We build engine-driven air compressors for service trucks and building sites. The engine cannot stop each time the tank fills, so we need an unloader valve that relieves the pump at full pressure and puts it back to work when the tank has run down.

1. Quantity: 30,000 a year. Works cost: 14 dollars at most, assembled and tested.
2. As delivered, it unloads the pump at 125 psi and reloads it at 95 psi, each within 10 psi.
3. Fitters can reset the unloading pressure from 75 to 175 psi. At 125 psi they can set the gap between the two pressures from 20 to 35 psi. Neither takes new parts.
4. While unloaded, the pump's flow (up to 15 cfm of free air) escapes quietly, with no more than 50 psi left in the pump line. Tank air goes to the engine's idle control, and is released when the pump reloads.
5. The operator can unload the pump by hand before starting, with 50 psi or more in the tank. This takes no more than 25 N, and the control stays put.
6. There is no electric supply at the tank.
7. It screws into a 1/4-18 NPT tank port. The idle line ends in a 1/8-27 NPT male thread. The pump line is 3/8 inch tube with a 9/16-24 compression nut and ferrule.
8. Room: 120 mm from the inner end of the pipe thread, with the hand control in any position, and 65 mm all round the port's axis while it is screwed in. Mass: 400 g at most.
9. It holds 225 psi. Pump air reaches 150 °C, and winter mornings −15 °C. The pump tube may pull with 150 N in any direction.
10. Whatever wears or clogs where the pump air escapes can be renewed on the machine with ordinary hand tools.
11. Our shop makes pipe fittings. The budget covers one large die set besides small tools, and we have no brazing or welding.

# The design

**Two jobs, one source of power**

The valve must judge tank pressure closely, and it must also dump the pump's whole flow. With no electricity, a pressure switch and solenoid are out. A plain relief valve in the pump line shuts as soon as that line empties, so it cannot keep the pump unloaded. I therefore use a small pilot that watches the tank. At the upper pressure it sends tank air both to the idle control and to a piston that opens a larger vent valve.

**Crossing the pilot and the vent**

In one line, the pilot takes up to 109 mm with its lever raised, and the vent another 47 mm. That makes 156 mm against 120 mm allowed. So the pilot lies on the pipe's axis and the vent stands square to it, with the idle port opposite. The tube end is then 54.4 mm from the pipe's axis.

The tube's pull bends the pipe thread. The tank's face is some 20 mm to the side of the tube's line, so the worst slant gives 150 N × 58 mm = 8.7 N·m. On a root ring 11.5 mm outside and 7 mm inside, that is about 68 MPa, half the roughly 140 MPa at which hot forged CW617N yields. The 400 g limit leaves room for brass throughout the pressure parts.

**A ball between unequal seats**

A spool with O-rings could do the pilot's work, but on a 4 mm spool each newton of ring drag moves the pressure by 11.5 psi. A loose 8 mm stainless ball has no such drag. Tank air pushes it off a 4 mm seat (12.6 mm²) against a 10.8 N spring: 0.86 MPa, or 124 psi. It moves 0.35 mm to a 5 mm seat (19.6 mm²) and shuts the way to open air. The spring has then risen to 12.3 N, so the ball returns at 0.62 MPa, about 90 psi. With two equal seats it would return above the pressure that lifted it, and chatter.

Between its seats the ball must snap, not hover, so the leak path has to stay balanced. It has 10.6 mm² round the ball, 9.3 round the stem and 15.6 round the stem's collar. Four 1.8 mm bleed holes and the stem's guide give 11.2 mm². The same holes empty the idle line on reloading.

**Two screws for two pressures**

The upper seat is the nose of a hollow differential screw, threaded 11/16-32 into the body. Turning it sets the ball's travel. Inside it a 1/2-32 pressure screw loads the spring. At 4.3 N/mm and 0.79 mm a turn, it gives 39 psi a turn. Each screw has a locknut, and the four hexagons are different inch sizes.

**A lever that lifts the spring off the ball**

A stem carries the spring's force to the ball and comes out through the pressure screw. An aluminium toggle is pinned across its end. Folded, it stands 1.8 mm clear of the screw's head, so the ball feels the whole spring. Raised, its 9 mm heel stands on the head, draws the stem out about 3.1 mm and stays there on its flat end. Tank air then lifts the ball.

The cam also pushes the stem sideways. Its guide is 4.3 mm long with 0.2 mm of play, which would let the stem's tip, 41 mm away, swing 1.9 mm. The tip has only 0.75 mm of room in the seat's hole, so it bears there before the stem can cock in the guide.

**A piston that beats the pump at 50 psi**

The vent poppet shuts a 7 mm hole. Its seal is 9.6 mm across, and a 31 N spring backs it. At 50 psi on both sides it takes 31 + 25 = 56 N to open. A 14 mm piston gives only 53 N. An 18 mm piston gives 88 N, which leaves 32 N for its O-ring's drag.

The piston's stroke is 1.5 mm. Its 4 mm rod leaves 26 mm² in the seat's hole, the narrowest place on the way out. The air leaves through four radial holes and a felt ring.

The poppet's face is PTFE with 25 % glass, walled in by brass. At 225 psi it carries 143 N on 34 mm², or 4.2 MPa.

The vent is split for service. The housing is screwed into the body with removable thread locker, and the tube's fitting is screwed in dry, so the fitting undoes first.

**One forging, the rest from bar**

A block that holds the body measures 52 × 39 × 35 mm and weighs about 600 g, nearly twice the finished valve. With 14 dollars for the whole valve, I don't buy that much brass to cut it away. So the one large die set goes to the body, hot forged in CW617N. The dies part through both axes, and the forging needs draft, blended corners and stock on its machined ends.

Screws, nuts, poppet and fitting are C360 hexagon bar, so their flats come free. Piston and housing are turned from round bar. These want thread reliefs, chamfers and stock drill sizes.

The stem is headed from 3.2 mm wire, because turning it from 7 mm bar would cut away three quarters of the metal. It is 420 stainless, hardened. The knob is moulded in PA6, the felt is cut with a steel-rule die, and both springs are coiled from 304 wire. The ball, the three FKM O-rings, the pivot pin and the toothed push-on ring are bought.

**Order of assembly**

1. Fit the piston with its O-ring, then screw in the housing with thread locker.
2. Slip on the felt, and push on the toothed ring that holds it.
3. Insert the poppet with its seal, then the return spring, and screw in the fitting with its O-ring.
4. Coin both pilot seats with a spare ball. Drop in the ball, and screw in the differential screw with its O-ring and locknut.
5. Run the second locknut onto the pressure screw. Pass the stem through the spring and this screw, and pin on the toggle with its knob. Screw this group in.
6. Set both pressures on air, lock the nuts and test for leaks.

**Check against the brief**

1. Cost: not costed. The single forging, the bar parts and the headed stem serve it. Pieces, assembly and testing must be priced at 30,000 a year before release.
2. Delivered setting: met by calculation, 124 and 90 psi. Each valve is set on air.
3. Range: met. It is 35 to 252 psi with a nominal spring. A free length 0.7 mm off shifts it by about 35 psi, and 75 to 175 psi is still covered. The gap at 125 psi runs from 16 to 43 psi: met.
4. Venting: to be tested. Fifteen cfm at 150 °C needs about 16 psi to pass 26 mm² alone; the other passages and the felt add to that. Noise is to be tested too. The idle line is fed and released: met.
5. Hand unloading: on an estimated 24 N of break-out drag it works from 44 psi, so it is met on paper and to be tested. Effort is about 5 N without friction, and perhaps 14 N dry, also to be tested. The raised toggle stays put: met, as the spring's 24 N holds its flat end down with about 44 N·mm, against less than 1 N·mm from its own weight.
6. No electricity: met.
7. Connections: met, all three.
8. Room and mass: met, with at most 111 mm of length, as the lever passes its corner, a 55 mm swing and about 320 g.
9. Pressure: I rate the parts at 250 psi. The housing's 2 mm wall at its O-ring then sees about 6 MPa, and its thinnest wall, 1.3 mm at the square, about 8.5 MPa, where C360 yields at 120 MPa or more; leakage is to be tested. But the pressure screw can be set to 252 psi, or about 287 psi with a spring 0.7 mm too long. Its stop also shifts with the ball's travel, so it cannot guard the tank. The tank must have its own safety valve that opens by 225 psi and passes the pump's whole flow, and a sheet packed with each unloader must say so. The tube's pull is met for strength as a steady load, at 68 MPa against about 140 MPa. Fatigue at the thread's root, if the engine shakes the tube, is still to be worked out. Whether the pipe thread stays tight when that pull turns the body, with 8.2 N·m, is to be tested. Heat and cold are to be tested on seals, felt and thread locker.
10. Service: met for the poppet, its seal and the felt. The fitting frees the first two, and the toothed ring is then prised off and renewed with the felt. The vent's seat and the piston's O-ring come out with the housing, by a square under the felt. A 5.5 mm wide square would need a thin spanner. This one is 9 mm wide, so an ordinary 5/8 inch spanner, about 8 mm thick, goes on with 1 mm to spare. Toward the fitting the square leaves 1.3 mm of wall round the poppet's bore, to be tested against the thread locker's grip.
11. Shop: met, with one large die set and no brazing or welding.

These weak spots stay open:

- At 175 psi the gap cannot be set below about 34 psi, and low settings need a short ball travel. The buyer is to say whether that suits.
- The toggle's lift shrinks as the pressure screw goes in, to 0.5 mm at its stop. That still frees the ball's 0.35 mm.
- The snap rests on calculated air gaps, and needs a bench test at both ends of the ball's travel. If the ball hovers, the bleed holes must be resized.
- Below about 44 psi in the tank, the engine may start against that pressure. Whether it can is a question for the buyer.
- There is no strainer ahead of the ball, so rust from the tank could hold it off its seat. A gauze in the 7 mm inlet bore must be added; it isn't in the model yet.

design.py (build123d, millimetres) builds the pieces and their assembly, and ends with product, the parts list, where each made piece names the folder of its shop programs. Its other words: bodies: what moves as one, the first standing still; joins: how the copies of a body hold; joints: a tree, each at 0 in the pose drawn; after: joints that move first; holds_by: the pair that keeps a setting, or hand, or load; flexible: thin and springy; stops: copies that meet at the end of a range; followers: pushed along until they touch; springs: their two ends; order: each copy with the way it comes from, and how far; show: about six seconds of the product at work; stands: false if it is held, hung or bolted down; mounted: what a wall, door or bench holds; part_of: the larger machine; yearly: how many are made in a year; spec: the ratings, loads, sizes and flows of such a product.

FILE: design.py
"""Piloted unloader valve for an engine-driven air compressor. The pilot lies along X, the vent valve along -Y."""
from math import hypot, radians, sqrt, tan

from build123d import *


# Threads: major diameter and pitch
NPT_4, NPT_4_PITCH, NPT_4_TIP, NPT_TAPER = 13.72, 25.4 / 18, 13.25, 1 / 16  # 1/4-18 NPT male, into the tank
NPT_8, NPT_8_PITCH, NPT_DEPTH = 10.24, 25.4 / 27, 0.8  # 1/8-27 NPT female at its mouth, to the idle control; depth of both pipe threads, in pitches
TUBE_THREAD, TUBE_PITCH = 14.29, 25.4 / 24  # 9/16-24 UNEF, for a 3/8 in compression nut
DIFF_THREAD, SET_THREAD, CUP_THREAD, FINE = 17.46, 12.7, 25.4, 25.4 / 32  # 11/16-32, 1/2-32 and 1-32 UN
RELIEF = 1.2  # behind the body's two blind fine threads
EDGE, START, DRILL_POINT = 0.3, 0.7, tan(radians(31))  # edge break, thread chamfer, cone of a 118 degree drill
HEX_CORNERS, HEX_CHAMFER = 1.13, 20  # across the skimmed corners, as a multiple of the flats; angle
CORD, GROOVE_W = 1.5, 2  # O-rings and their grooves

# Body
INLET_X, SHOULDER_X, STEP_X, PILOT_X, NPT_START = -31.5, -17.8, 0, 20.5, 1
SMALL_D, SMALL_FLATS, SMALL_FLAT_X, SHOULDER_CHAMFER = 20.6, 17.5, -5, 0.8
LARGE_D, LARGE_FLATS, LARGE_FLAT_X = 24, 21.3, 7.5
RAMP, STEP_L, STEP_ROUND, BLEND, DRAFT, TRIM = 35, 1, 1.5, 1, 3, 4
BOSS_D, BOSS_Y = 16, 20.6
CUP_D, CUP_BACK, CUP_FACE, CUP_ROUND, CUP_CHAMFER = 35, 7.5, 18.5, 2.5, 0.6
CUP_SLOPE, FLAT_EDGE = 12, 5.6  # the cup's conical back walls in the cylinder; the flats end at its blend
INLET_BORE, INLET_DEPTH = 7, 19
SEAT_X, BALL_BORE, CHAMBER_X = -5.1, 8.8, -1.4  # the gap round the ball equals the bleed's area, so that it snaps both ways
NOSE_BORE, NOSE_BORE_X, DIFF_CORE = 10, 11, 16.7
SIGNAL_D, PORT_CORE, PORT_DEPTH, PORT_THREAD = 2, 8.5, 10, 7.5
CYLINDER_D, CYLINDER_FLOOR, CUP_STEP = 18, 7, 13.5  # 70 N at 40 psi, against 51 N on the poppet
LEAD_IN, LEAD_WIDENS = 1, 0.8  # where an O-ring enters its bore

# Pilot
BALL_D, BALL_LIFT, LOWER_SEAT, UPPER_SEAT = 8, 0.35, 4, 5  # the larger upper seat holds the ball up until 91 psi
SEAT_BAND = 0.3  # each seat is a cone this wide, tangent to the ball and coined with a ball before setting
DIFF_L, DIFF_HEX, DIFF_HEAD, DIFF_NECK, NECK_L = 33.2, 19.05, 4.5, 16.2, 2
NOSE_D, NOSE_L, NOSE_GROOVE, NOSE_GROOVE_Z, NOSE_RING = 9.92, 11.3, 7.6, 3.5, 7.5
SET_CORE, SET_CORE_DEPTH, SET_TAP = 11.9, 15.2, 13.9  # its floor stops the pressure screw at 250 psi
COLLAR_BORE, COLLAR_BORE_DEPTH = 8.3, 25  # steadies the stem's collar and the spring, and lets the air pass them freely
DIFF_NUT_HEX, DIFF_NUT_H, SET_NUT_HEX, SET_NUT_H = 22.23, 4, 15.88, 3.2
SET_TOP_X, SET_L, SET_HEX, SET_HEAD, SET_NECK = 47, 24.8, 14.29, 4.3, 11.4
SET_POCKET, SET_NOSE = 8, 3.5  # the plain nose keeps the thread out of the tap's lead
STEM_HOLE, BLEED_D = 3.4, 1.8  # the stem's guide, so free that the toggle cannot cock the stem in it; the holes in the neck that vent the signal air
BLEEDS, BLEED_START, BLEED_STEP = 4, -90, 60  # round one half of the neck
STEM_D, PIVOT_X, STEM_OVER = 3.2, 52.8, 2.4
COLLAR_D, COLLAR_H, STEM_EYE, STEM_CUP = 7, 1.5, 1.7, 2.4  # the cupped tip centres on the ball
PILOT_SPRING = {"wire": 1.1, "outer": 7, "active_coils": 14.5, "free_length": 32.5, "fitted_length": 30}  # 10.8 N for 124 psi, 39 psi a turn

# Toggle and knob
TOGGLE_D, TOGGLE_HEEL, HEEL_ROUND, TOGGLE_ARM, TOGGLE_CHAMFER, SLOT_W, SLOT_END = 8, 9, 1.5, 17, 0.5, 3.4, 3.5
PIN_D, PIN_WALL, PIN_TAPER, PIN_SLOT = 1.5, 0.3, 0.35, 0.18
KNOB_AT, KNOB_H, KNOB_D, KNOB_RIM, KNOB_NECK, KNOB_ROUND, KNOB_COVE, KNOB_DRAFT = 8.3, 11.3, 19, 4, 11.5, 1.4, 2, 2
KNOB_GRIP, SEAT_TAPER = 0.08, 0.02  # interference before knurling, which adds 0.3; the taper of both

# Vent valve
PISTON_D, PISTON_H, PISTON_LAND, PISTON_GROOVE, PISTON_RING = 17.85, 4.5, 1.2, 15.35, 15
BAFFLE_D, BAFFLE_L = 6.5, 6  # runs clear of the housing's bore, so that only the cylinder centres the piston
ROD_D, ROD_TIP, RECESS_D, RECESS_H = 4, 3, 12, 0.5
RESERVE = 0.5  # behind the piston when the poppet is shut, more than its seal can bed in
HOUSING_D, HOUSING_END = 19.05, 38.5
VENT_SEAT, VENT_SEAT_AT, VENT_D, VENTS, VENT_AT = 7, 24.5, 3.5, 4, 21.5
GALLERY_FLATS, GALLERY_W = 15.88, 9  # a square under the felt that spreads the air and takes an ordinary 5/8 in spanner
TUBE_CORE, HOUSING_TAP = 13.2, 9.8
GLAND_D, GLAND_L, GLAND_LEAD = 15, 2.2, 0.6
POPPET_HEX, POPPET_CORNERS, POPPET_HEAD = 11.11, 1.15, 3.2  # its corners guide it, and the air passes its flats
POPPET_SPIGOT, POPPET_L, POPPET_RECESS = 5.4, 4.7, 9.5
SEAL_D, SEAL_HOLE, SEAL_H = 9.6, 3.2, 2  # walled in by the poppet, and trapped by the push rod's shoulder
SEAL_PROUD, SEAL_FREE = 0.3, 0.1  # how far it can bed in before the brass rim bears; its gap to that shoulder
RETURN_SPRING = {"wire": 1.1, "outer": 8, "active_coils": 7, "free_length": 21.5, "fitted_length": 16}  # 31 N shut, 39 N open
FITTING_HEX, FITTING_HEAD, FITTING_NOSE, TUBE_NECK, TUBE_NECK_L = 19.05, 6.4, 9.5, 12.6, 1.6
FITTING_TAIL, FITTING_RING, FITTING_POCKET, FITTING_BORE = 8, 12, 8.5, 6
FLARE_D, FLARE_L = 11, 5  # lets the air out through the spring's coils
SOCKET_D, SOCKET_DEPTH, FERRULE_D, FERRULE_L = 9.65, 8, 11.3, 1.8  # takes a 3/8 in tube and its ferrule
FELT_D, FELT_H = 32, 12
RING_D, RING_RIM, RING_T, RING_RISE, RING_TEETH, RING_GAP, RING_SINKS = 25.4, 22.6, 0.4, 0.9, 8, 3.5, 0.35

# How far each hexagon is turned as set
DIFF_NUT_TURN, DIFF_TURN, SET_NUT_TURN, SET_TURN, FITTING_TURN = 42, 11, 27, 38, -8

# Places that follow from the sizes
AXIS_Z = CUP_D / 2
NPT_FULL_X = INLET_X + (NPT_4 - NPT_4_TIP) / NPT_TAPER
PORT_END_D = NPT_8 - PORT_THREAD * NPT_TAPER  # the port's thread is cut on the 1:16 taper and drawn plain at its small end
LOWER_CONE_H, UPPER_CONE_H = (SEAT_BAND * d / sqrt(BALL_D**2 - d**2) for d in (LOWER_SEAT, UPPER_SEAT))
BALL_X = SEAT_X + (sqrt(BALL_D**2 - LOWER_SEAT**2) - LOWER_CONE_H) / 2
DIFF_X = BALL_X + BALL_LIFT + (sqrt(BALL_D**2 - UPPER_SEAT**2) - UPPER_CONE_H) / 2
SET_X, STEM_X = SET_TOP_X - SET_L, BALL_X + sqrt(BALL_D**2 - STEM_CUP**2) / 2
SET_POCKET_DEPTH = SET_L - SET_HEAD
BLEED_Z = SET_POCKET_DEPTH - NECK_L / 2
SPRING_X = SET_X + SET_POCKET_DEPTH - PILOT_SPRING["fitted_length"]
STEM_L, COLLAR_Z = PIVOT_X + STEM_OVER - STEM_X, SPRING_X - COLLAR_H - STEM_X
STEM_CUP_H = STEM_CUP / 2 * DRILL_POINT
TOGGLE_END = TOGGLE_D - (TOGGLE_ARM - TOGGLE_CHAMFER - KNOB_AT) * SEAT_TAPER
HOUSING_L, FLANGE_H = HOUSING_END - CUP_STEP, CUP_FACE - CUP_STEP
SEAT_Z, VENT_Z = VENT_SEAT_AT - CUP_STEP, VENT_AT - CUP_STEP
PISTON_AT, POPPET_AT = CYLINDER_FLOOR + RESERVE, VENT_SEAT_AT + SEAL_PROUD
PISTON_L, STROKE = VENT_SEAT_AT + SEAL_H - PISTON_AT, CUP_STEP - PISTON_AT - PISTON_H
ROD_SHOULDER = PISTON_L - SEAL_H - SEAL_FREE
RETURN_AT = POPPET_AT + POPPET_HEAD
POCKET_Z, FITTING_TIP = RETURN_AT + RETURN_SPRING["fitted_length"] - HOUSING_END, FITTING_HEAD + FITTING_NOSE

PILOT_PLANE = Plane((0, 0, 0), x_dir=(0, 1, 0), z_dir=(0, 0, -1))  # sections along +X
PORT_PLANE = Plane.XY  # along +Y
CUP_PLANE = Plane((0, 0, 0), x_dir=(1, 0, 0), z_dir=(0, 0, -1))  # along -Y


def section(*points, plane=Plane.XZ):
    """Half the section of a round feature: (diameter, place along the axis), closed on the axis."""
    with BuildSketch(plane) as sketch:
        with BuildLine():
            ends = [(0, z) for d, z in (points[-1], points[0]) if d]
            Polyline([(d / 2, z) for d, z in (*points, *ends)], close=True)
        make_face()
    return sketch.sketch


def hex_outline(flats, z0, z1, skimmed=HEX_CORNERS):
    """A hexagon's turned outline: corners skimmed, and chamfered on both faces."""
    corners = flats * skimmed
    drop = (corners - flats + EDGE) / 2 * tan(radians(HEX_CHAMFER))
    return [(flats - EDGE, z0), (corners, z0 + drop), (corners, z1 - drop), (flats - EDGE, z1)]


def hexagon(flats, z0, z1, skimmed=HEX_CORNERS):
    with BuildPart() as head:
        with BuildSketch(Plane.XY.offset(z0)):
            RegularPolygon(flats / 2, 6, major_radius=False)
        extrude(amount=z1 - z0)
        revolve(section(*hex_outline(flats, z0, z1, skimmed)), Axis.Z, mode=Mode.INTERSECT)
    return head.part


def shank(d, tip, neck, neck_from, neck_to):
    """A thread from its chamfered tip to the end of its relief."""
    way = 1 if neck_to > tip else -1
    return [(d - 2 * START, tip), (d, tip + way * START), (d, neck_from), (neck, neck_from), (neck, neck_to)]


def make_forging():
    """The body's forged skin, each end longer by TRIM."""
    left, right = SHOULDER_X - TRIM, PILOT_X + TRIM
    with BuildPart() as barrel:
        with BuildSketch(PILOT_PLANE) as outline:
            add(section((SMALL_D, left), (SMALL_D, STEP_X - STEP_L), (LARGE_D, STEP_X), (LARGE_D, right), plane=Plane.XY))
            fillet(outline.vertices().filter_by_position(Axis.Y, STEP_X - 2 * STEP_L, STEP_X + STEP_L), STEP_ROUND)
        revolve(axis=Axis.X)
    with BuildPart() as cup:
        revolve(section((0, CUP_BACK - CUP_D / 2 * tan(radians(CUP_SLOPE))), (CUP_D, CUP_BACK), (CUP_D, CUP_FACE + TRIM), plane=CUP_PLANE), Axis.Y)
        fillet(cup.edges().filter_by(GeomType.CIRCLE).sort_by(Axis.Y)[-1], CUP_ROUND)
    with BuildPart() as relief:  # spanner flats, each running out in a ramp, and drafted toward the cup
        with BuildSketch(Plane.XZ):
            for flats, start, end, way in ((SMALL_FLATS, SMALL_FLAT_X, left, 1), (LARGE_FLATS, LARGE_FLAT_X, right, -1)):
                with BuildLine():
                    Polyline((end, flats / 2), (start, flats / 2), (start + way * TRIM / tan(radians(RAMP)), flats / 2 + TRIM), (end, flats / 2 + TRIM), close=True)
                make_face()
        extrude(amount=LARGE_D / 2, both=True)
        split(bisect_by=Plane((0, -FLAT_EDGE, SMALL_FLATS / 2), z_dir=(0, 1, tan(radians(DRAFT)))))
        mirror(about=Plane.XY)
    with BuildPart() as forging:
        add(barrel.part)
        with BuildSketch(Plane.XZ):
            Circle(BOSS_D / 2)
        extrude(amount=-BOSS_Y - TRIM)
        fillet(forging.edges(Select.NEW), BLEND)
        add(cup.part)
        fillet(forging.edges(Select.NEW), BLEND)
        add(relief.part, mode=Mode.SUBTRACT)
        with BuildSketch(Plane.XZ.rotated((-DRAFT, 0, 0))):  # the shoulder's chamfer runs round the back, from flat to flat
            with Locations((SHOULDER_X + SHOULDER_CHAMFER, -SMALL_D / 2)):
                Polygon((-2 * TRIM, -TRIM), (TRIM, -TRIM), (-2 * TRIM, 2 * TRIM), align=None)
        revolve(axis=Axis.X, revolution_arc=180 + 2 * DRAFT, mode=Mode.SUBTRACT)
    return forging.part


def make_body():
    with BuildPart() as body:
        add(make_forging())
        with Locations((SHOULDER_X, -CUP_FACE, 0)):  # the four faced ends
            Box(PILOT_X - SHOULDER_X, CUP_FACE + BOSS_Y, 2 * CUP_D, align=(Align.MIN, Align.MIN, Align.CENTER), mode=Mode.INTERSECT)
        chamfer(body.faces().sort_by(Axis.Y)[0].edges(), CUP_CHAMFER)
        chamfer(body.faces().sort_by(Axis.Y)[-1].edges(), EDGE)
        revolve(section((NPT_4_TIP - 2 * NPT_START, INLET_X), (NPT_4_TIP + NPT_START * NPT_TAPER, INLET_X + NPT_START),
                        (NPT_4, NPT_FULL_X), (NPT_4, SHOULDER_X), plane=PILOT_PLANE), Axis.X)
        inlet_end, seat_hole = INLET_X + INLET_DEPTH, LOWER_SEAT - SEAT_BAND  # pilot bore: inlet, lower seat, ball guide, seal bore, thread
        revolve(section((INLET_BORE, INLET_X), (INLET_BORE, inlet_end), (seat_hole, inlet_end + (INLET_BORE - seat_hole) / 2 * DRILL_POINT),
                        (seat_hole, SEAT_X - LOWER_CONE_H), (LOWER_SEAT + SEAT_BAND, SEAT_X), (BALL_BORE, SEAT_X), (BALL_BORE, CHAMBER_X), (NOSE_BORE, CHAMBER_X),
                        (NOSE_BORE, NOSE_BORE_X - LEAD_IN), (NOSE_BORE + LEAD_WIDENS, NOSE_BORE_X),
                        (DIFF_THREAD, NOSE_BORE_X), (DIFF_THREAD, PILOT_X), plane=PILOT_PLANE), Axis.X, mode=Mode.SUBTRACT)
        # cup: signal hole, cylinder, step and thread
        revolve(section((SIGNAL_D, 0), (SIGNAL_D, CYLINDER_FLOOR), (CYLINDER_D, CYLINDER_FLOOR), (CYLINDER_D, CUP_STEP - LEAD_IN),
                        (CYLINDER_D + LEAD_WIDENS, CUP_STEP), (CUP_THREAD, CUP_STEP), (CUP_THREAD, CUP_FACE), plane=CUP_PLANE), Axis.Y, mode=Mode.SUBTRACT)
        port_end, thread_end = BOSS_Y - PORT_DEPTH, BOSS_Y - PORT_THREAD  # signal port
        revolve(section((SIGNAL_D, 0), (SIGNAL_D, port_end - (PORT_CORE - SIGNAL_D) / 2 * DRILL_POINT), (PORT_CORE, port_end),
                        (PORT_CORE, thread_end), (PORT_END_D, thread_end), (PORT_END_D, BOSS_Y - (NPT_8 - PORT_END_D) / 2), (NPT_8, BOSS_Y), plane=PORT_PLANE), Axis.Y, mode=Mode.SUBTRACT)
    return body.part


def locknut(flats, height, thread):
    with BuildPart() as nut:
        add(hexagon(flats, 0, height))
        Hole(thread / 2, height)
    return nut.part


def make_differential_locknut():
    return locknut(DIFF_NUT_HEX, DIFF_NUT_H, DIFF_THREAD)


def make_pressure_locknut():
    return locknut(SET_NUT_HEX, SET_NUT_H, SET_THREAD)


def make_differential_screw():
    """z = 0 is the face that holds the upper seat."""
    head, floor, bore_end, seat_hole = DIFF_L - DIFF_HEAD, DIFF_L - SET_CORE_DEPTH, DIFF_L - COLLAR_BORE_DEPTH, UPPER_SEAT - SEAT_BAND
    with BuildPart() as screw:
        add(hexagon(DIFF_HEX, head, DIFF_L))
        revolve(section((NOSE_D - 2 * EDGE, 0), (NOSE_D, EDGE), (NOSE_D, NOSE_L), *shank(DIFF_THREAD, NOSE_L, DIFF_NECK, head - NECK_L, head)), Axis.Z)
        with BuildSketch(Plane.XY.offset(NOSE_GROOVE_Z)):
            Circle(NOSE_D)
            Circle(NOSE_GROOVE / 2, mode=Mode.SUBTRACT)
        extrude(amount=GROOVE_W, mode=Mode.SUBTRACT)
        revolve(section((UPPER_SEAT + SEAT_BAND, 0), (seat_hole, UPPER_CONE_H), (seat_hole, bore_end - (COLLAR_BORE - seat_hole) / 2 * DRILL_POINT),
                        (COLLAR_BORE, bore_end), (COLLAR_BORE, floor - START), (COLLAR_BORE + 2 * START, floor), (SET_CORE, floor),
                        (SET_CORE, DIFF_L - SET_TAP), (SET_THREAD, DIFF_L - SET_TAP), (SET_THREAD, DIFF_L)), Axis.Z, mode=Mode.SUBTRACT)
    return screw.part


def make_pressure_screw():
    head = SET_L - SET_HEAD
    with BuildPart() as screw:
        add(hexagon(SET_HEX, head, SET_L))
        revolve(section((SET_NECK - 2 * EDGE, 0), (SET_NECK, EDGE), (SET_NECK, SET_NOSE), (SET_THREAD, SET_NOSE + START),
                        (SET_THREAD, head - NECK_L), (SET_NECK, head - NECK_L), (SET_NECK, head)), Axis.Z)
        revolve(section((SET_POCKET, 0), (SET_POCKET, SET_POCKET_DEPTH), (STEM_HOLE, SET_POCKET_DEPTH), (STEM_HOLE, SET_L)), Axis.Z, mode=Mode.SUBTRACT)
        with Locations((0, 0, BLEED_Z)), PolarLocations(SET_NECK / 2, BLEEDS, BLEED_START, BLEEDS * BLEED_STEP):
            Cylinder(BLEED_D / 2, SET_NECK / 2, rotation=(0, 90, 0), mode=Mode.SUBTRACT)
    return screw.part


def make_stem():
    with BuildPart() as stem:
        revolve(section((STEM_D, 0), (STEM_D, COLLAR_Z), (COLLAR_D, COLLAR_Z), (COLLAR_D, COLLAR_Z + COLLAR_H), (STEM_D, COLLAR_Z + COLLAR_H), (STEM_D, STEM_L)), Axis.Z)
        fillet(stem.edges().filter_by(GeomType.CIRCLE), EDGE)
        revolve(section((STEM_CUP, 0), (0, STEM_CUP_H)), Axis.Z, mode=Mode.SUBTRACT)
        with Locations(Plane.YZ * Pos(0, STEM_L - STEM_OVER)):
            Hole(STEM_EYE / 2, STEM_D)
    return stem.part


def make_toggle():
    """z = 0 is the pivot; the forked heel cams on the pressure screw's head."""
    with BuildPart() as toggle:
        revolve(section((TOGGLE_D, -TOGGLE_HEEL), (TOGGLE_D, KNOB_AT), (TOGGLE_END, TOGGLE_ARM - TOGGLE_CHAMFER), (TOGGLE_END - 2 * TOGGLE_CHAMFER, TOGGLE_ARM)), Axis.Z)
        fillet(toggle.faces().sort_by(Axis.Z)[0].edges(), HEEL_ROUND)
        with BuildSketch(Plane.XY.offset(SLOT_END)):
            Rectangle(2 * TOGGLE_D, SLOT_W)
        extrude(amount=-SLOT_END - TOGGLE_HEEL, mode=Mode.SUBTRACT)
        with Locations(Plane.XZ):
            Hole(PIN_D / 2, TOGGLE_D)
    return toggle.part


def make_knob():
    under, depth, slope = KNOB_H - KNOB_RIM, TOGGLE_ARM - KNOB_AT, tan(radians(KNOB_DRAFT))
    rim = KNOB_D - KNOB_RIM * slope
    with BuildPart() as knob:
        revolve(section((KNOB_NECK, 0), (KNOB_NECK + 2 * under * slope, under - KNOB_RIM / 4), (rim, under), (KNOB_D, under + KNOB_RIM / 2), (rim, KNOB_H)), Axis.Z)
        rings = knob.edges().filter_by(GeomType.CIRCLE).sort_by(Axis.Z)
        fillet([rings[2], rings[4]], KNOB_ROUND)
        fillet(knob.edges().filter_by(GeomType.CIRCLE).sort_by(Axis.Z)[1], KNOB_COVE)
        revolve(section((TOGGLE_D - KNOB_GRIP, 0), (TOGGLE_D - KNOB_GRIP - depth * SEAT_TAPER, depth)), Axis.Z, mode=Mode.SUBTRACT)
    return knob.part


def make_piston():
    """The rod's tip passes through the poppet's seal and bears on brass."""
    baffle = PISTON_H + BAFFLE_L
    with BuildPart() as piston:
        revolve(section((PISTON_D - 2 * EDGE, 0), (PISTON_D, EDGE), (PISTON_D, PISTON_H - EDGE), (PISTON_D - 2 * EDGE, PISTON_H), (BAFFLE_D, PISTON_H),
                        (BAFFLE_D, baffle - START), (BAFFLE_D - 2 * START, baffle), (ROD_D, baffle), (ROD_D, ROD_SHOULDER), (ROD_TIP, ROD_SHOULDER),
                        (ROD_TIP, PISTON_L - START), (ROD_TIP - 2 * START, PISTON_L)), Axis.Z)
        with BuildSketch(Plane.XY.offset(PISTON_LAND)):
            Circle(PISTON_D)
            Circle(PISTON_GROOVE / 2, mode=Mode.SUBTRACT)
        extrude(amount=GROOVE_W, mode=Mode.SUBTRACT)
        Hole(RECESS_D / 2, RECESS_H)  # lets the signal air in behind it
    return piston.part

def make_vent_housing():
    gland = HOUSING_L - GLAND_L
    with BuildPart() as housing:
        revolve(section((CUP_THREAD - 2 * START, 0), (CUP_THREAD, START), (CUP_THREAD, FLANGE_H), (HOUSING_D, FLANGE_H),
                        (HOUSING_D, HOUSING_L - EDGE), (HOUSING_D - 2 * EDGE, HOUSING_L)), Axis.Z)
        with BuildSketch(Plane.XY.offset(FLANGE_H)):
            Circle(HOUSING_D)
            Rectangle(GALLERY_FLATS, GALLERY_FLATS, mode=Mode.SUBTRACT)
        extrude(amount=GALLERY_W, mode=Mode.SUBTRACT)
        revolve(section((VENT_SEAT + 2 * EDGE, 0), (VENT_SEAT, EDGE), (VENT_SEAT, SEAT_Z), (TUBE_CORE, SEAT_Z),
                        (TUBE_CORE, HOUSING_L - HOUSING_TAP), (TUBE_THREAD, HOUSING_L - HOUSING_TAP), (TUBE_THREAD, gland),
                        (GLAND_D, gland), (GLAND_D, HOUSING_L - GLAND_LEAD), (GLAND_D + LEAD_WIDENS, HOUSING_L)), Axis.Z, mode=Mode.SUBTRACT)
        with Locations((0, 0, VENT_Z)), PolarLocations(HOUSING_D / 2, VENTS):
            Cylinder(VENT_D / 2, HOUSING_D, rotation=(0, 90, 0), mode=Mode.SUBTRACT)
    return housing.part


def make_poppet():
    """z = 0 is the rim round the seal."""
    with BuildPart() as poppet:
        add(hexagon(POPPET_HEX, 0, POPPET_HEAD, POPPET_CORNERS))
        revolve(section((POPPET_SPIGOT, POPPET_HEAD), (POPPET_SPIGOT, POPPET_L - START), (POPPET_SPIGOT - 2 * START, POPPET_L)), Axis.Z)
        Hole(POPPET_RECESS / 2, SEAL_H - SEAL_PROUD)
    return poppet.part


def make_poppet_seal():
    with BuildPart() as seal:
        revolve(section((SEAL_D, 0), (SEAL_D, SEAL_H - EDGE), (SEAL_D - 2 * EDGE, SEAL_H)), Axis.Z)
        Hole(SEAL_HOLE / 2, SEAL_H)
    return seal.part


def make_inlet_fitting():
    """z = 0 is the face that bears on the vent housing."""
    socket = FITTING_TIP - SOCKET_DEPTH
    with BuildPart() as fitting:
        add(hexagon(FITTING_HEX, 0, FITTING_HEAD))
        revolve(section(*shank(TUBE_THREAD, -FITTING_TAIL, TUBE_NECK, -GLAND_L, 0)), Axis.Z)
        revolve(section(*shank(TUBE_THREAD, FITTING_TIP, TUBE_NECK, FITTING_HEAD + TUBE_NECK_L, FITTING_HEAD)), Axis.Z)
        revolve(section((FLARE_D, -FITTING_TAIL), (FITTING_POCKET, FLARE_L - FITTING_TAIL), (FITTING_POCKET, POCKET_Z), (FITTING_BORE, POCKET_Z), (FITTING_BORE, socket),
                        (SOCKET_D, socket), (SOCKET_D, FITTING_TIP - FERRULE_L), (FERRULE_D, FITTING_TIP)), Axis.Z, mode=Mode.SUBTRACT)
    return fitting.part


def tube(outer, inner, length):
    with BuildPart() as ring:
        with BuildSketch():
            Circle(outer / 2)
            Circle(inner / 2, mode=Mode.SUBTRACT)
        extrude(amount=length)
    return ring.part


def make_muffler():
    return tube(FELT_D, HOUSING_D, FELT_H)


def make_pilot_spring():
    return tube(PILOT_SPRING["outer"], PILOT_SPRING["outer"] - 2 * PILOT_SPRING["wire"], PILOT_SPRING["fitted_length"])


def make_return_spring():
    return tube(RETURN_SPRING["outer"], RETURN_SPRING["outer"] - 2 * RETURN_SPRING["wire"], RETURN_SPRING["fitted_length"])


def make_push_on_ring():
    """Bought: a flat rim whose leaning teeth bite a 3/4 in shaft."""
    with BuildPart() as ring:
        with BuildSketch(Plane.XZ):
            with BuildLine():
                under = [(RING_D / 2, 0), (RING_RIM / 2, 0), (HOUSING_D / 2, RING_RISE)]
                Polyline(*under, *[(r, z + RING_T) for r, z in reversed(under)], close=True)
            make_face()
        revolve(axis=Axis.Z)
        with BuildSketch():
            with PolarLocations(HOUSING_D / 2, RING_TEETH):
                Rectangle(HOUSING_D / 2, RING_GAP)
            Circle(RING_RIM / 2 - EDGE / 3, mode=Mode.INTERSECT)
        extrude(amount=RING_RISE + RING_T, mode=Mode.SUBTRACT)
    return ring.part


def make_pivot_pin():
    """Bought: slotted spring pin ISO 8752."""
    with BuildPart() as pin:
        Cylinder(PIN_D / 2, TOGGLE_D)
        chamfer(pin.edges().filter_by(GeomType.CIRCLE), PIN_TAPER, PIN_WALL / 2)
        Hole(PIN_D / 2 - PIN_WALL, TOGGLE_D)
        with Locations((PIN_D / 2, 0, 0)):
            Box(PIN_D, PIN_SLOT, TOGGLE_D, mode=Mode.SUBTRACT)
    return pin.part


def make_ball():
    with BuildPart() as ball:
        Sphere(BALL_D / 2)
    return ball.part


def make_o_ring(bore):
    with BuildPart() as ring:
        Torus((bore + CORD) / 2, CORD / 2)
    return ring.part


def on_pilot(x, turn=0):
    return Pos(x, 0, AXIS_Z) * Rot(0, 90, 0) * Rot(0, 0, turn)


def on_vent(out, turn=0):
    return Pos(0, -out, AXIS_Z) * Rot(90, 0, 0) * Rot(0, 0, turn)


def on_toggle(along):
    return Pos(PIVOT_X, along, AXIS_Z) * Rot(-90, 0, 0)


if __name__ == "__main__":
    assembly = Compound(children=[
        Pos(0, 0, AXIS_Z) * make_body(),  # Body-1
        on_pilot(BALL_X) * make_ball(),  # Ball-1
        on_pilot(DIFF_X, DIFF_TURN) * make_differential_screw(),  # Differential screw-1
        on_pilot(DIFF_X + NOSE_GROOVE_Z + GROOVE_W / 2) * make_o_ring(NOSE_RING),  # Pilot O-ring-1
        on_pilot(PILOT_X, DIFF_NUT_TURN) * make_differential_locknut(),  # Differential locknut-1
        on_pilot(SET_X, SET_TURN) * make_pressure_screw(),  # Pressure screw-1
        on_pilot(DIFF_X + DIFF_L, SET_NUT_TURN) * make_pressure_locknut(),  # Pressure locknut-1
        on_pilot(STEM_X) * make_stem(),  # Stem-1
        on_pilot(SPRING_X) * make_pilot_spring(),  # Pilot spring-1
        on_toggle(0) * make_toggle(),  # Toggle-1
        Pos(PIVOT_X, 0, AXIS_Z) * make_pivot_pin(),  # Pivot pin-1
        on_toggle(KNOB_AT) * make_knob(),  # Knob-1
        on_vent(PISTON_AT) * make_piston(),  # Piston-1
        on_vent(PISTON_AT + PISTON_LAND + GROOVE_W / 2) * make_o_ring(PISTON_RING),  # Piston O-ring-1
        on_vent(CUP_STEP) * make_vent_housing(),  # Vent housing-1
        on_vent(CUP_FACE) * make_muffler(),  # Muffler-1
        on_vent(CUP_FACE + FELT_H - RING_SINKS) * make_push_on_ring(),  # Push-on ring-1
        on_vent(POPPET_AT) * make_poppet(),  # Poppet-1
        on_vent(VENT_SEAT_AT) * make_poppet_seal(),  # Poppet seal-1
        on_vent(RETURN_AT) * make_return_spring(),  # Return spring-1
        on_vent(HOUSING_END, FITTING_TURN) * make_inlet_fitting(),  # Inlet fitting-1
        on_vent(HOUSING_END - GLAND_L / 2) * make_o_ring(FITTING_RING),  # Fitting O-ring-1
    ])


def thread(male, d, pitch, a, b, axis=(0, 0, 1)):
    return {"male": male, "d": d, "pitch": pitch, "from": [a * k for k in axis], "to": [b * k for k in axis]}


def brass(folder, *threads):
    return {"folder": folder, "material": "brass C360", "finish": "brass", "threads": list(threads)}


def o_ring(bore):
    return {"bought": f"ORING {bore}x{CORD}", "material": "rubber FKM", "finish": "black rubber"}


def pilot(x):
    return [x, 0, AXIS_Z]


def vent(out):
    return [0, -out, AXIS_Z]


def put(way, travel, *names):
    return {"put": [n if n[0] == "@" else n + "-1" for n in names], "from": way, "travel": travel}


RIGHT, LEFT, FRONT, BACK, UP = [1, 0, 0], [-1, 0, 0], [0, -1, 0], [0, 1, 0], [0, 0, 1]
RATED_BAR = 17.2  # 250 psi
STEM_HELD = TOGGLE_HEEL - (PIVOT_X - SET_TOP_X)  # with the toggle upright
STEM_LIFT = STEM_HELD + hypot(TOGGLE_HEEL - HEEL_ROUND, TOGGLE_D / 2 - HEEL_ROUND) + HEEL_ROUND - TOGGLE_HEEL  # over the heel's edge
SET_IN = (SET_X - DIFF_X - DIFF_L + SET_CORE_DEPTH) / FINE * 360  # until the pressure screw's nose bottoms
SET_OUT = (PIVOT_X - TOGGLE_D / 2 - SET_TOP_X) / FINE * 360  # until its head meets the folded toggle
DIFF_NUT_RUN = (DIFF_X + DIFF_L - DIFF_HEAD - PILOT_X - DIFF_NUT_H) / FINE * 360
SET_NUT_RUN = (SET_TOP_X - SET_HEAD - DIFF_X - DIFF_L - SET_NUT_H) / FINE * 360

product = {
    "name": "Piloted unloader valve",
    "yearly": 30000,
    "part_of": "engine-driven air compressor",
    "stands": False,
    "mounted": ["Body-1"],
    "pieces": {
        "Body": {"folder": "body", "material": "brass CW617N", "finish": "brass", "threads": [
            thread(True, NPT_4, NPT_4_PITCH, INLET_X, SHOULDER_X - 1.5 * NPT_4_PITCH, RIGHT), thread(False, DIFF_THREAD, FINE, PILOT_X, NOSE_BORE_X + RELIEF, RIGHT),
            thread(False, CUP_THREAD, FINE, CUP_FACE, CUP_STEP + RELIEF, FRONT), thread(False, PORT_END_D, NPT_8_PITCH, BOSS_Y, BOSS_Y - PORT_THREAD, BACK)]},
        "Differential screw": brass("differential_screw", thread(True, DIFF_THREAD, FINE, NOSE_L, DIFF_L - DIFF_HEAD - NECK_L), thread(False, SET_THREAD, FINE, DIFF_L, DIFF_L - SET_TAP)),
        "Differential locknut": brass("differential_locknut", thread(False, DIFF_THREAD, FINE, 0, DIFF_NUT_H)),
        "Pressure screw": brass("pressure_screw", thread(True, SET_THREAD, FINE, SET_NOSE, SET_L - SET_HEAD - NECK_L)),
        "Pressure locknut": brass("pressure_locknut", thread(False, SET_THREAD, FINE, 0, SET_NUT_H)),
        "Piston": brass("piston"),
        "Vent housing": brass("vent_housing", thread(True, CUP_THREAD, FINE, 0, FLANGE_H), thread(False, TUBE_THREAD, TUBE_PITCH, HOUSING_L - GLAND_L, HOUSING_L - HOUSING_TAP)),
        "Inlet fitting": brass("inlet_fitting", thread(True, TUBE_THREAD, TUBE_PITCH, -FITTING_TAIL, -GLAND_L), thread(True, TUBE_THREAD, TUBE_PITCH, FITTING_TIP, FITTING_HEAD + TUBE_NECK_L)),
        "Stem": {"folder": "stem", "material": "stainless steel 420", "finish": "stainless steel"},
        "Pilot spring": {"folder": "pilot_spring", "material": "stainless steel 304", "finish": "stainless steel"},
        "Return spring": {"folder": "return_spring", "material": "stainless steel 304", "finish": "stainless steel"},
        "Toggle": {"folder": "toggle", "material": "aluminium 6061-T6", "finish": "aluminium"},
        "Knob": {"folder": "knob", "material": "PA6", "finish": "black plastic"},
        "Poppet": brass("poppet"),
        "Poppet seal": {"folder": "poppet_seal", "material": "PTFE", "finish": "white plastic"},  # 25 % glass filled
        "Muffler": {"folder": "muffler", "material": "felt", "finish": "#626068 felt"},
        "Ball": {"bought": f"BALL {BALL_D}", "material": "stainless steel 420", "finish": "stainless steel"},
        "Pilot O-ring": o_ring(NOSE_RING),
        "Piston O-ring": o_ring(PISTON_RING),
        "Fitting O-ring": o_ring(FITTING_RING),
        "Pivot pin": {"bought": "slotted spring pin ISO 8752 1.5 x 8, heavy duty, 1.58 kN", "material": "spring steel", "finish": "zinc steel", "grams": 0.066, "flexible": True},
        "Push-on ring": {"bought": "push-on retaining ring for a 3/4 in shaft", "material": "spring steel", "finish": "dark grey steel", "grams": 0.4, "flexible": True},
    },
    "bodies": {
        "frame": ["Body-1"],
        "differential screw": ["Differential screw-1", "Pilot O-ring-1"],
        "differential locknut": ["Differential locknut-1"],
        "pressure screw": ["Pressure screw-1"],
        "pressure locknut": ["Pressure locknut-1"],
        "ball": ["Ball-1"],
        "stem": ["Stem-1"],
        "toggle": ["Toggle-1", "Pivot pin-1", "Knob-1"],
        "piston": ["Piston-1", "Piston O-ring-1"],
        "poppet": ["Poppet-1", "Poppet seal-1"],
    },
    "joins": [
        ["Pivot pin-1", "Toggle-1", "press"],
        ["Knob-1", "Toggle-1", "press"],
        ["Push-on ring-1", "Vent housing-1", "press"],  # its sprung teeth bite the barrel
        ["Poppet seal-1", "Poppet-1", "press"],
        ["Vent housing-1", "Body-1", "glue"],  # screwed against the step with removable thread locker, so that the dry inlet fitting undoes first
    ],
    "joints": [
        {"name": "differential lock", "type": "screw", "on": "differential screw", "moves": "differential locknut", "at": pilot(PILOT_X), "axis": RIGHT, "pitch": FINE, "range": [0, DIFF_NUT_RUN]},
        {"name": "differential", "type": "screw", "on": "frame", "moves": "differential screw", "at": pilot(PILOT_X), "axis": RIGHT, "pitch": FINE, "range": [-135, 250],
         "after": {"differential lock": 180}, "holds_by": ["Differential locknut-1", "Body-1"]},
        {"name": "pressure lock", "type": "screw", "on": "pressure screw", "moves": "pressure locknut", "at": pilot(DIFF_X + DIFF_L), "axis": RIGHT, "pitch": FINE, "range": [0, SET_NUT_RUN]},
        {"name": "pressure", "type": "screw", "on": "differential screw", "moves": "pressure screw", "at": pilot(DIFF_X + DIFF_L), "axis": RIGHT, "pitch": FINE, "range": [-SET_IN, SET_OUT],
         "after": {"pressure lock": 1200}, "holds_by": ["Pressure locknut-1", "Differential screw-1"]},  # 250 to 35 psi; low settings want a short ball travel; it can also be screwed right out
        {"name": "ball", "type": "slide", "on": "frame", "moves": "ball", "at": pilot(BALL_X), "axis": RIGHT, "range": [0, BALL_LIFT], "holds_by": "load"},
        {"name": "stem", "type": "slide", "on": "ball", "moves": "stem", "at": pilot(SET_TOP_X), "axis": RIGHT, "range": [0, STEM_LIFT]},  # the ball carries it, until the toggle draws it off
        {"name": "toggle", "type": "hinge", "on": "stem", "moves": "toggle", "at": pilot(PIVOT_X), "axis": [0, 0, -1], "range": [-2, 182],
         "holds_by": ["Toggle-1", "Pressure screw-1"]},  # held at 90 only; folded it hangs slack, and it swivels with the stem
        {"name": "piston", "type": "slide", "on": "frame", "moves": "piston", "at": vent(PISTON_AT), "axis": FRONT, "range": [-RESERVE, STROKE], "holds_by": "load"},
        {"name": "poppet", "type": "slide", "on": "frame", "moves": "poppet", "at": vent(POPPET_AT), "axis": FRONT, "range": [0, STROKE]},
    ],
    "followers": [
        {"joint": "stem", "between": ["Toggle-1", "Pressure screw-1"], "toward": -1},
        {"joint": "poppet", "between": ["Poppet-1", "Piston-1"], "toward": -1},
    ],
    "stops": [
        {"joint": "pressure", "at": -SET_IN, "between": ["Pressure screw-1", "Differential screw-1"]},
        {"joint": "ball", "at": 0, "between": ["Ball-1", "Body-1"]},
        {"joint": "ball", "at": BALL_LIFT, "between": ["Ball-1", "Differential screw-1"]},
        {"joint": "piston", "at": -RESERVE, "between": ["Piston-1", "Body-1"]},
        {"joint": "piston", "at": STROKE, "between": ["Piston-1", "Vent housing-1"]},
        {"joint": "poppet", "at": 0, "between": ["Poppet seal-1", "Vent housing-1"]},
    ],
    "springs": [
        {"copy": "Pilot spring-1", "from": ["stem", pilot(SPRING_X)], "to": ["pressure screw", pilot(SET_X + SET_POCKET_DEPTH)]},
        {"copy": "Return spring-1", "from": ["poppet", vent(RETURN_AT)], "to": ["frame", vent(HOUSING_END + POCKET_Z)]},
    ],
    "order": [  # threaded pieces are screwed along their way, and O-rings stretched over
        {"put": ["Body-1"]},
        {"group": "piston", "steps": [{"put": ["Piston-1"]}, put(BACK, 6, "Piston O-ring")]},
        put(FRONT, 15, "@piston"),
        put(FRONT, 20, "Vent housing"),
        put(FRONT, 22, "Muffler"),
        put(FRONT, 10, "Push-on ring"),
        {"group": "poppet", "steps": [{"put": ["Poppet-1"]}, put(BACK, 4, "Poppet seal")]},
        put(FRONT, 16, "@poppet"),
        put(FRONT, 15, "Return spring"),
        {"group": "fitting", "steps": [{"put": ["Inlet fitting-1"]}, put(BACK, 8, "Fitting O-ring")]},
        put(FRONT, 15, "@fitting"),
        put(RIGHT, 30, "Ball"),
        {"group": "differential", "steps": [{"put": ["Differential screw-1"]}, put(LEFT, 25, "Differential locknut"), put(LEFT, 7, "Pilot O-ring")]},
        put(RIGHT, 22, "@differential"),
        {"group": "pressure", "steps": [
            {"put": ["Pressure screw-1"]}, put(LEFT, 18, "Pressure locknut"), put(LEFT, 22, "Pilot spring"), put(LEFT, 45, "Stem"),
            {"group": "toggle", "steps": [{"put": ["Toggle-1"]}, put(BACK, 10, "Knob")]},
            put(RIGHT, 10, "@toggle"), put(UP, 10, "Pivot pin")]},
        put(RIGHT, 35, "@pressure"),
    ],
    "show": [
        {"move": {"ball": BALL_LIFT, "piston": STROKE}, "seconds": 0.8},
        {"move": {"ball": 0, "piston": 0}, "seconds": 0.8},
        {"move": {"toggle": 90}, "seconds": 1.6},
        {"move": {"ball": BALL_LIFT, "piston": STROKE}, "seconds": 0.8},
        {"move": {"toggle": 0}, "seconds": 1.4},
        {"move": {"ball": 0, "piston": 0}, "seconds": 0.6},
    ],
    "spec": {
        "grams": 320,
        "mates": [["Body-1", "1/4 NPT"], ["Body-1", "1/8 NPT"], ["Inlet fitting-1", "9/16-24"]],
        "loads": [{"in": "Body-1", "bar": RATED_BAR}, {"in": "Inlet fitting-1", "bar": RATED_BAR}, {"in": "Vent housing-1", "bar": RATED_BAR},
                  {"joint": "toggle", "newtons": 50}, {"on": "Knob-1", "newtons": 100, "way": FRONT}, {"on": "Inlet fitting-1", "newtons": 200, "way": RIGHT}],
        "work": [{"drive": "toggle", "by": "finger", "out": "stem", "travel": STEM_HELD}],
        "flows": [
            {"of": "air", "bar": RATED_BAR, "in": pilot(INLET_X + 1), "out": vent(1 - BOSS_Y), "open": {"ball": BALL_LIFT}, "shut": {"ball": 0}},
            {"of": "air", "bar": RATED_BAR, "in": vent(HOUSING_END + FITTING_TIP - 1), "out": [0, -VENT_AT, AXIS_Z + GALLERY_FLATS / 2], "open": {"piston": STROKE}, "shut": {"piston": 0}, "bore": 5},  # a ring-shaped passage of at least that area, and on through the felt
        ],
    },
}
